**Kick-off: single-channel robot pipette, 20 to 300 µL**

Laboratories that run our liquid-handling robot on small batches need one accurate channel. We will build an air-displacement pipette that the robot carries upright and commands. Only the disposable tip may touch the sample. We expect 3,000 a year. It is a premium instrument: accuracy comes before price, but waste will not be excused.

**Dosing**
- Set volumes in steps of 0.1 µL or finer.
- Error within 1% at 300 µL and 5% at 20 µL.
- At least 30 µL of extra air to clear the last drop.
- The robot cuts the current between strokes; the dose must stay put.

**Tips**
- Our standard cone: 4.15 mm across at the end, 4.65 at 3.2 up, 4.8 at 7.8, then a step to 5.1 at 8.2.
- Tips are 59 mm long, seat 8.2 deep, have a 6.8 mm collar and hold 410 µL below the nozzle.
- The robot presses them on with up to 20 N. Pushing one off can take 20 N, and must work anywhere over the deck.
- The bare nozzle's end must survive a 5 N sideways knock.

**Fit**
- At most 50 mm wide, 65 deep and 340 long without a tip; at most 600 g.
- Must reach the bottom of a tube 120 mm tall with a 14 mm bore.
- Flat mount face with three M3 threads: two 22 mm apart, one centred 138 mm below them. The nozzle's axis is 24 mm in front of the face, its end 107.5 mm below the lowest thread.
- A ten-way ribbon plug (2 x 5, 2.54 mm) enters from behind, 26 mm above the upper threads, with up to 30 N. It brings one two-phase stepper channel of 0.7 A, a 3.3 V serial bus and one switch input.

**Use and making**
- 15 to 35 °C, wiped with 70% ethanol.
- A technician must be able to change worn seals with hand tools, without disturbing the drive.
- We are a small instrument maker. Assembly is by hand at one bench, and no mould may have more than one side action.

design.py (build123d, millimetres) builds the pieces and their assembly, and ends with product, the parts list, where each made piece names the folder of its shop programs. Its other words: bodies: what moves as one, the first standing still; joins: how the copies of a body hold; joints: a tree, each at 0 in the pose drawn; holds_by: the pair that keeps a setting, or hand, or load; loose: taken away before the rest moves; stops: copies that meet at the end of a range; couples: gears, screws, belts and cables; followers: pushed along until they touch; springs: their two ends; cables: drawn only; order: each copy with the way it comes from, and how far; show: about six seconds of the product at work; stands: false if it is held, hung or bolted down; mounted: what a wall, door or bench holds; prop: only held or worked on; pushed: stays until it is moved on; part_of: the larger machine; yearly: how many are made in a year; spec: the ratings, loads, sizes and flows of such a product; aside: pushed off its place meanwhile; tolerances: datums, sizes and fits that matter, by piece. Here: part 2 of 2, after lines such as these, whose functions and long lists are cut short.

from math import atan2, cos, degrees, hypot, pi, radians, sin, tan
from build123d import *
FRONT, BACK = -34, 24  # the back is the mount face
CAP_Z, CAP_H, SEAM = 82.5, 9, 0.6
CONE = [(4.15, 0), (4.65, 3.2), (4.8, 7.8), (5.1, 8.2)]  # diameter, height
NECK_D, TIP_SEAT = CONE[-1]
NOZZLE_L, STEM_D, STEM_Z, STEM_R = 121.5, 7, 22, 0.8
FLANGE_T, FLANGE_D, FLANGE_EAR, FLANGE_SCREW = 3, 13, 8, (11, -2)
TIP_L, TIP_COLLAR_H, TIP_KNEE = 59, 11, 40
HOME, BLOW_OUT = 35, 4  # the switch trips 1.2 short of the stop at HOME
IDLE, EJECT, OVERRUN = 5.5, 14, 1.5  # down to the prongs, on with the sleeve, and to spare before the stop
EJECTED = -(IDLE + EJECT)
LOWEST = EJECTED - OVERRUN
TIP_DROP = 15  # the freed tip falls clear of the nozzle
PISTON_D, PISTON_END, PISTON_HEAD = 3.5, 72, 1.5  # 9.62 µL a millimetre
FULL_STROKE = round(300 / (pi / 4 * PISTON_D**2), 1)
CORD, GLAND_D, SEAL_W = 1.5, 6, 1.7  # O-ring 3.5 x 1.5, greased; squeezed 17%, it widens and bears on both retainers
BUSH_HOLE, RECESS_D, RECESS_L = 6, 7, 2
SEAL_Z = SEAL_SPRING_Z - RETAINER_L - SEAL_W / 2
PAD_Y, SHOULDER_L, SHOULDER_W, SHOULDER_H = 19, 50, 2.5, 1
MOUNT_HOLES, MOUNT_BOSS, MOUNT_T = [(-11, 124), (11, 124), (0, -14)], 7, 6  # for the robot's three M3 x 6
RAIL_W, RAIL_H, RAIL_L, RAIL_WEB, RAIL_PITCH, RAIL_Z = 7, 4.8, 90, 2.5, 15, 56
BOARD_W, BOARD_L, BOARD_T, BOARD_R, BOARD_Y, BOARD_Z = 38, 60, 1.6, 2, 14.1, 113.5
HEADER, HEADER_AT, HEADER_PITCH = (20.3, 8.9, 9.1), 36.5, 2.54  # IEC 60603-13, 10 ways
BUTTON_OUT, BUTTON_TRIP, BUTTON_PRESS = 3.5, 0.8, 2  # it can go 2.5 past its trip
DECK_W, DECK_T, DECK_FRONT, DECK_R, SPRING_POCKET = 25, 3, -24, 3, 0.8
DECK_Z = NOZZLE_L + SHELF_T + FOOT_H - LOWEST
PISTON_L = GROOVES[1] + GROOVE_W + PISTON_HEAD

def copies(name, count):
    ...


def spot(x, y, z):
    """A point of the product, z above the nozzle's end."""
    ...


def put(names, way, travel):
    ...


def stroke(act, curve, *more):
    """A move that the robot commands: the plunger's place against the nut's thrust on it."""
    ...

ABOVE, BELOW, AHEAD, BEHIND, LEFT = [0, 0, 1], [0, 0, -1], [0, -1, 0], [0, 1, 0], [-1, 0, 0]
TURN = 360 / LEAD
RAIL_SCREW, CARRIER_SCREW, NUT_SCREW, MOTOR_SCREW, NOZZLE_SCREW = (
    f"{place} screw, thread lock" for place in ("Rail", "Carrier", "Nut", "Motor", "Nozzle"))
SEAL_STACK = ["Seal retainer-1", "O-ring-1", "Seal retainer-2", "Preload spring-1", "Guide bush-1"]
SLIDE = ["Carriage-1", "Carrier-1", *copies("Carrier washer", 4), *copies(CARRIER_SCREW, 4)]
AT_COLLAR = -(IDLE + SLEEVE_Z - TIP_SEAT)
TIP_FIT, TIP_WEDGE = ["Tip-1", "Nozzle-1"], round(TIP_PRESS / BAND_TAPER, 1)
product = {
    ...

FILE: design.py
    "order": [
        {"put": ["Chassis-1"]},
        put(["Rail-1", "Carriage-1"], AHEAD, 55),
        put([f"{RAIL_SCREW}-{i}" for i in (1, 5, 6)], AHEAD, 55),
        {**put([f"{RAIL_SCREW}-{i}" for i in (2, 3, 4)], AHEAD, 55), "aside": {"Carriage-1": [0, 0, HOME]}},
        put(["Carrier-1"], AHEAD, 45),  # held with its fence against the carriage while the screws are tightened
        put(copies("Carrier washer", 4), AHEAD, 45),
        put(copies(CARRIER_SCREW, 4), AHEAD, 45),
        # The piston gets its head on the bench and drops through the lowered carrier; the second clip goes on in the open, under the deck
        {"group": "piston", "steps": [{"put": ["Piston-1"]}, put(["Piston clip-2"], LEFT, 10), put(["Piston washer-1"], BELOW, 95),
                                      put(["Preload spring-2"], BELOW, 95)]},
        {"put": ["@piston"], "path": [[0, 0, DECK_Z + LOWEST + DECK_T + 1 - PISTON_END], [0, -45, 0]], "aside": {copy: [0, 0, LOWEST] for copy in SLIDE}},
        put(["Piston clip-1"], LEFT, 25),
        {"group": "board", "steps": [{"put": ["Circuit board-1"]}, put(["Home switch-1", "Switch button-1"], AHEAD, 10),
                                     put(["Motor plug-1"], AHEAD, 10), put(["Ribbon header-1"], BEHIND, 10)]},
        put(["@board"], AHEAD, 55),
        put(copies("Board screw", 3), AHEAD, 50),
        {"put": ["Lead nut-1"], "path": [[0, 0, 1], [0, -30, 0]]},
        put(["Motor-1", "Lead screw-1"], ABOVE, 175),  # the greased lead screw is turned through the loose nut on the way
        put(copies(MOTOR_SCREW, 4), BELOW, 12),
        # The nut's screws are tightened only now, with the carrier run up to home, where the short, stiff screw centres the nut
        put(["Carrier washer-5", "Carrier washer-6"], BELOW, 12),
        put(copies(NUT_SCREW, 2), BELOW, 12),
        # O-ring and piston get a film of PFPE grease
        {"group": "nozzle", "steps": [{"put": ["Nozzle-1"]}, *(put([part], ABOVE, 18) for part in SEAL_STACK)]},
        put(["@nozzle"], BELOW, 60),
        put(copies("Nozzle washer", 2), BELOW, 10),
        put(copies(NOZZLE_SCREW, 2), BELOW, 12),
        put(["Cover-1"], AHEAD, 62),
        put(["Housing washer-3", "Housing washer-4"], ABOVE, 5),
        put(copies("Cover screw", 2), ABOVE, 12),
        put(["Ejector sleeve-1"], BELOW, 150),
        put(["Ejector spring-1"], BELOW, 115),
        put(["Bottom cap-1"], BELOW, 100),  # the cover's tongue sets it, and its hook snaps in
        put(copies("Housing washer", 2), BELOW, 15),
        put(copies("Cap screw", 2), BELOW, 15),
        put(["Label-1"], AHEAD, 5),
        put(["Tip-1"], BELOW, 10),
    ],
    "show": [{"move": {"motor": HOME * TURN}, "seconds": 1}, {"move": {"motor": 0}, "seconds": 0.8},
             {"move": {"motor": FULL_STROKE * TURN}, "seconds": 1}, {"move": {"motor": -BLOW_OUT * TURN}, "seconds": 1},
             {"move": {"motor": AT_COLLAR * TURN}, "seconds": 0.6}, {"move": {"motor": EJECTED * TURN, "tip": EJECTED - AT_COLLAR}, "seconds": 0.6},
             {"move": {"tip": -TIP_DROP}, "seconds": 0.2}, {"move": {"motor": 0}, "seconds": 1}, {"move": {"tip": 0}, "seconds": 0.5}],
    "tolerances": {
        "Piston": {"features": [{"at": [PISTON_D / 2, 0, PISTON_L / 2], "size": [-0.005, 0.005], "ra": 0.2}]},
        "Nozzle": {"features": [{"at": [GLAND_D / 2, 0, SEAL_Z], "size": [-0.05, 0.05]},
                                {"at": [RECESS_D / 2, 0, NOZZLE_L - RECESS_L / 2], "size": [-0.05, 0.05]},
                                {"at": [(CONE[1][0] + CONE[2][0]) / 4, 0, (CONE[1][1] + CONE[2][1]) / 2], "size": [-0.04, 0.04]}]},
        "Chassis": {"datums": [[0, PAD_Y, RAIL_Z], [0, FLANGE_D / 2, 0], [RAIL_W / 2, PAD_Y - SHOULDER_H / 2, RAIL_Z]]},
    },
    "stands": False,
    "mounted": ["Chassis-1"],
    "part_of": "liquid-handling robot",
    "spec": {
        "size": [None, BACK - FRONT, 305],
        "grams": 510,
        "mates": [["Chassis-1", "M3"]],
        "wetted": ["Nozzle-1", "Piston-1", "O-ring-1", "Seal retainer-1"],  # by vapour alone; only the tip meets the sample
        "meets": ["water", "ethanol"],
        "range_c": [15, 35],
        "volts": 36,  # chopped by the robot's driver to 0.67 A a phase; the board's own parts take 3.3 V
        "watts": 6,  # while it moves
        "work": [{"drive": "motor", "by": "motor", "out": "plunger", "travel": HOME - LOWEST, "newtons": 45, "rated": 60}],
        "loads": [{"on": "Nozzle-1", "newtons": 20, "way": ABOVE, "at": spot(0, 0, 0)}, {"on": "Nozzle-1", "newtons": 5, "way": AHEAD, "at": spot(0, 0, 0)},
                  {"on": "Ribbon header-1", "newtons": 30, "way": AHEAD},
                  {"on": "Bottom cap-1", "newtons": 20, "way": BELOW, "at": spot(0, FRONT, CAP_Z + CAP_H)}],
        # The air goes in and out by the nozzle's one mouth; "out" is the closed chamber under the piston
        "flows": [{"of": "air", "bar": 0.1, "in": spot(0, 0, 0.5), "out": spot(0, 0, PISTON_END - 2), "bore": 1.2}],
        "acts": [
            # Screw and ribbon plug are not the pipette's: "grip" names the piece that takes each
            {"act": "mount screw", "mate": "M3 screw", "from": 0, "to": 2160, "grip": "Chassis-1", "hold": "Cover-1",
             "at": spot(MOUNT_HOLES[2][0], BACK, NOZZLE_L + MOUNT_HOLES[2][1]), "by": ["thread friction"],
             "curve": [[0, 5], [2100, 10], [2160, 500]], "source": "usual 0.4 to 0.6 N m after six turns"},
            {"act": "plug ribbon", "mate": "ribbon plug 2x5", "from": 0, "to": 6, "grip": "Ribbon header-1", "hold": "Chassis-1",
             "at": spot(0, BOARD_Y + HEADER[2], NOZZLE_L + BOARD_Z + HEADER_AT), "by": ["contact friction"],
             "curve": [[0, 0], [2, 1], [3, 20], [4, 14], [6, 15]], "source": "usual 10 to 30 N"},
            # The motor makes the strokes: "grip" names the nut that it pushes
            stroke("home", [(0, 2.5), (HOME - BUTTON_PRESS, 2.5), (HOME - BUTTON_PRESS + BUTTON_TRIP, 3.8)], "switch spring"),
            {"act": "tip on", "joint": "tip", "from": -TIP_SEAT, "to": 0, "grip": "Tip-1", "hold": "Chassis-1", "at": spot(0, 0, TIP_SEAT - TIP_COLLAR_H),
             "by": [TIP_FIT], "curve": [[-TIP_SEAT, 0], [-TIP_WEDGE, 0], [0, 14]], "source": "worked"},
            stroke("draw liquid", [(0, 3.5), (0.3, 2.5), (FULL_STROKE, 2.5)]),
            stroke("dispense and blow out", [(FULL_STROKE, 2.6), (FULL_STROKE - 0.3, 1.6), (-BLOW_OUT, 1.6)]),
            stroke("tip eject", [(-BLOW_OUT, 1.6), (-IDLE, 1.6), (-IDLE - 0.1, 5), (AT_COLLAR, 8), (AT_COLLAR - 0.2, 20),
                                 (AT_COLLAR - TIP_WEDGE, 8.5), (EJECTED, 10.3)], "Ejector spring-1", TIP_FIT),
        ],
    },
}
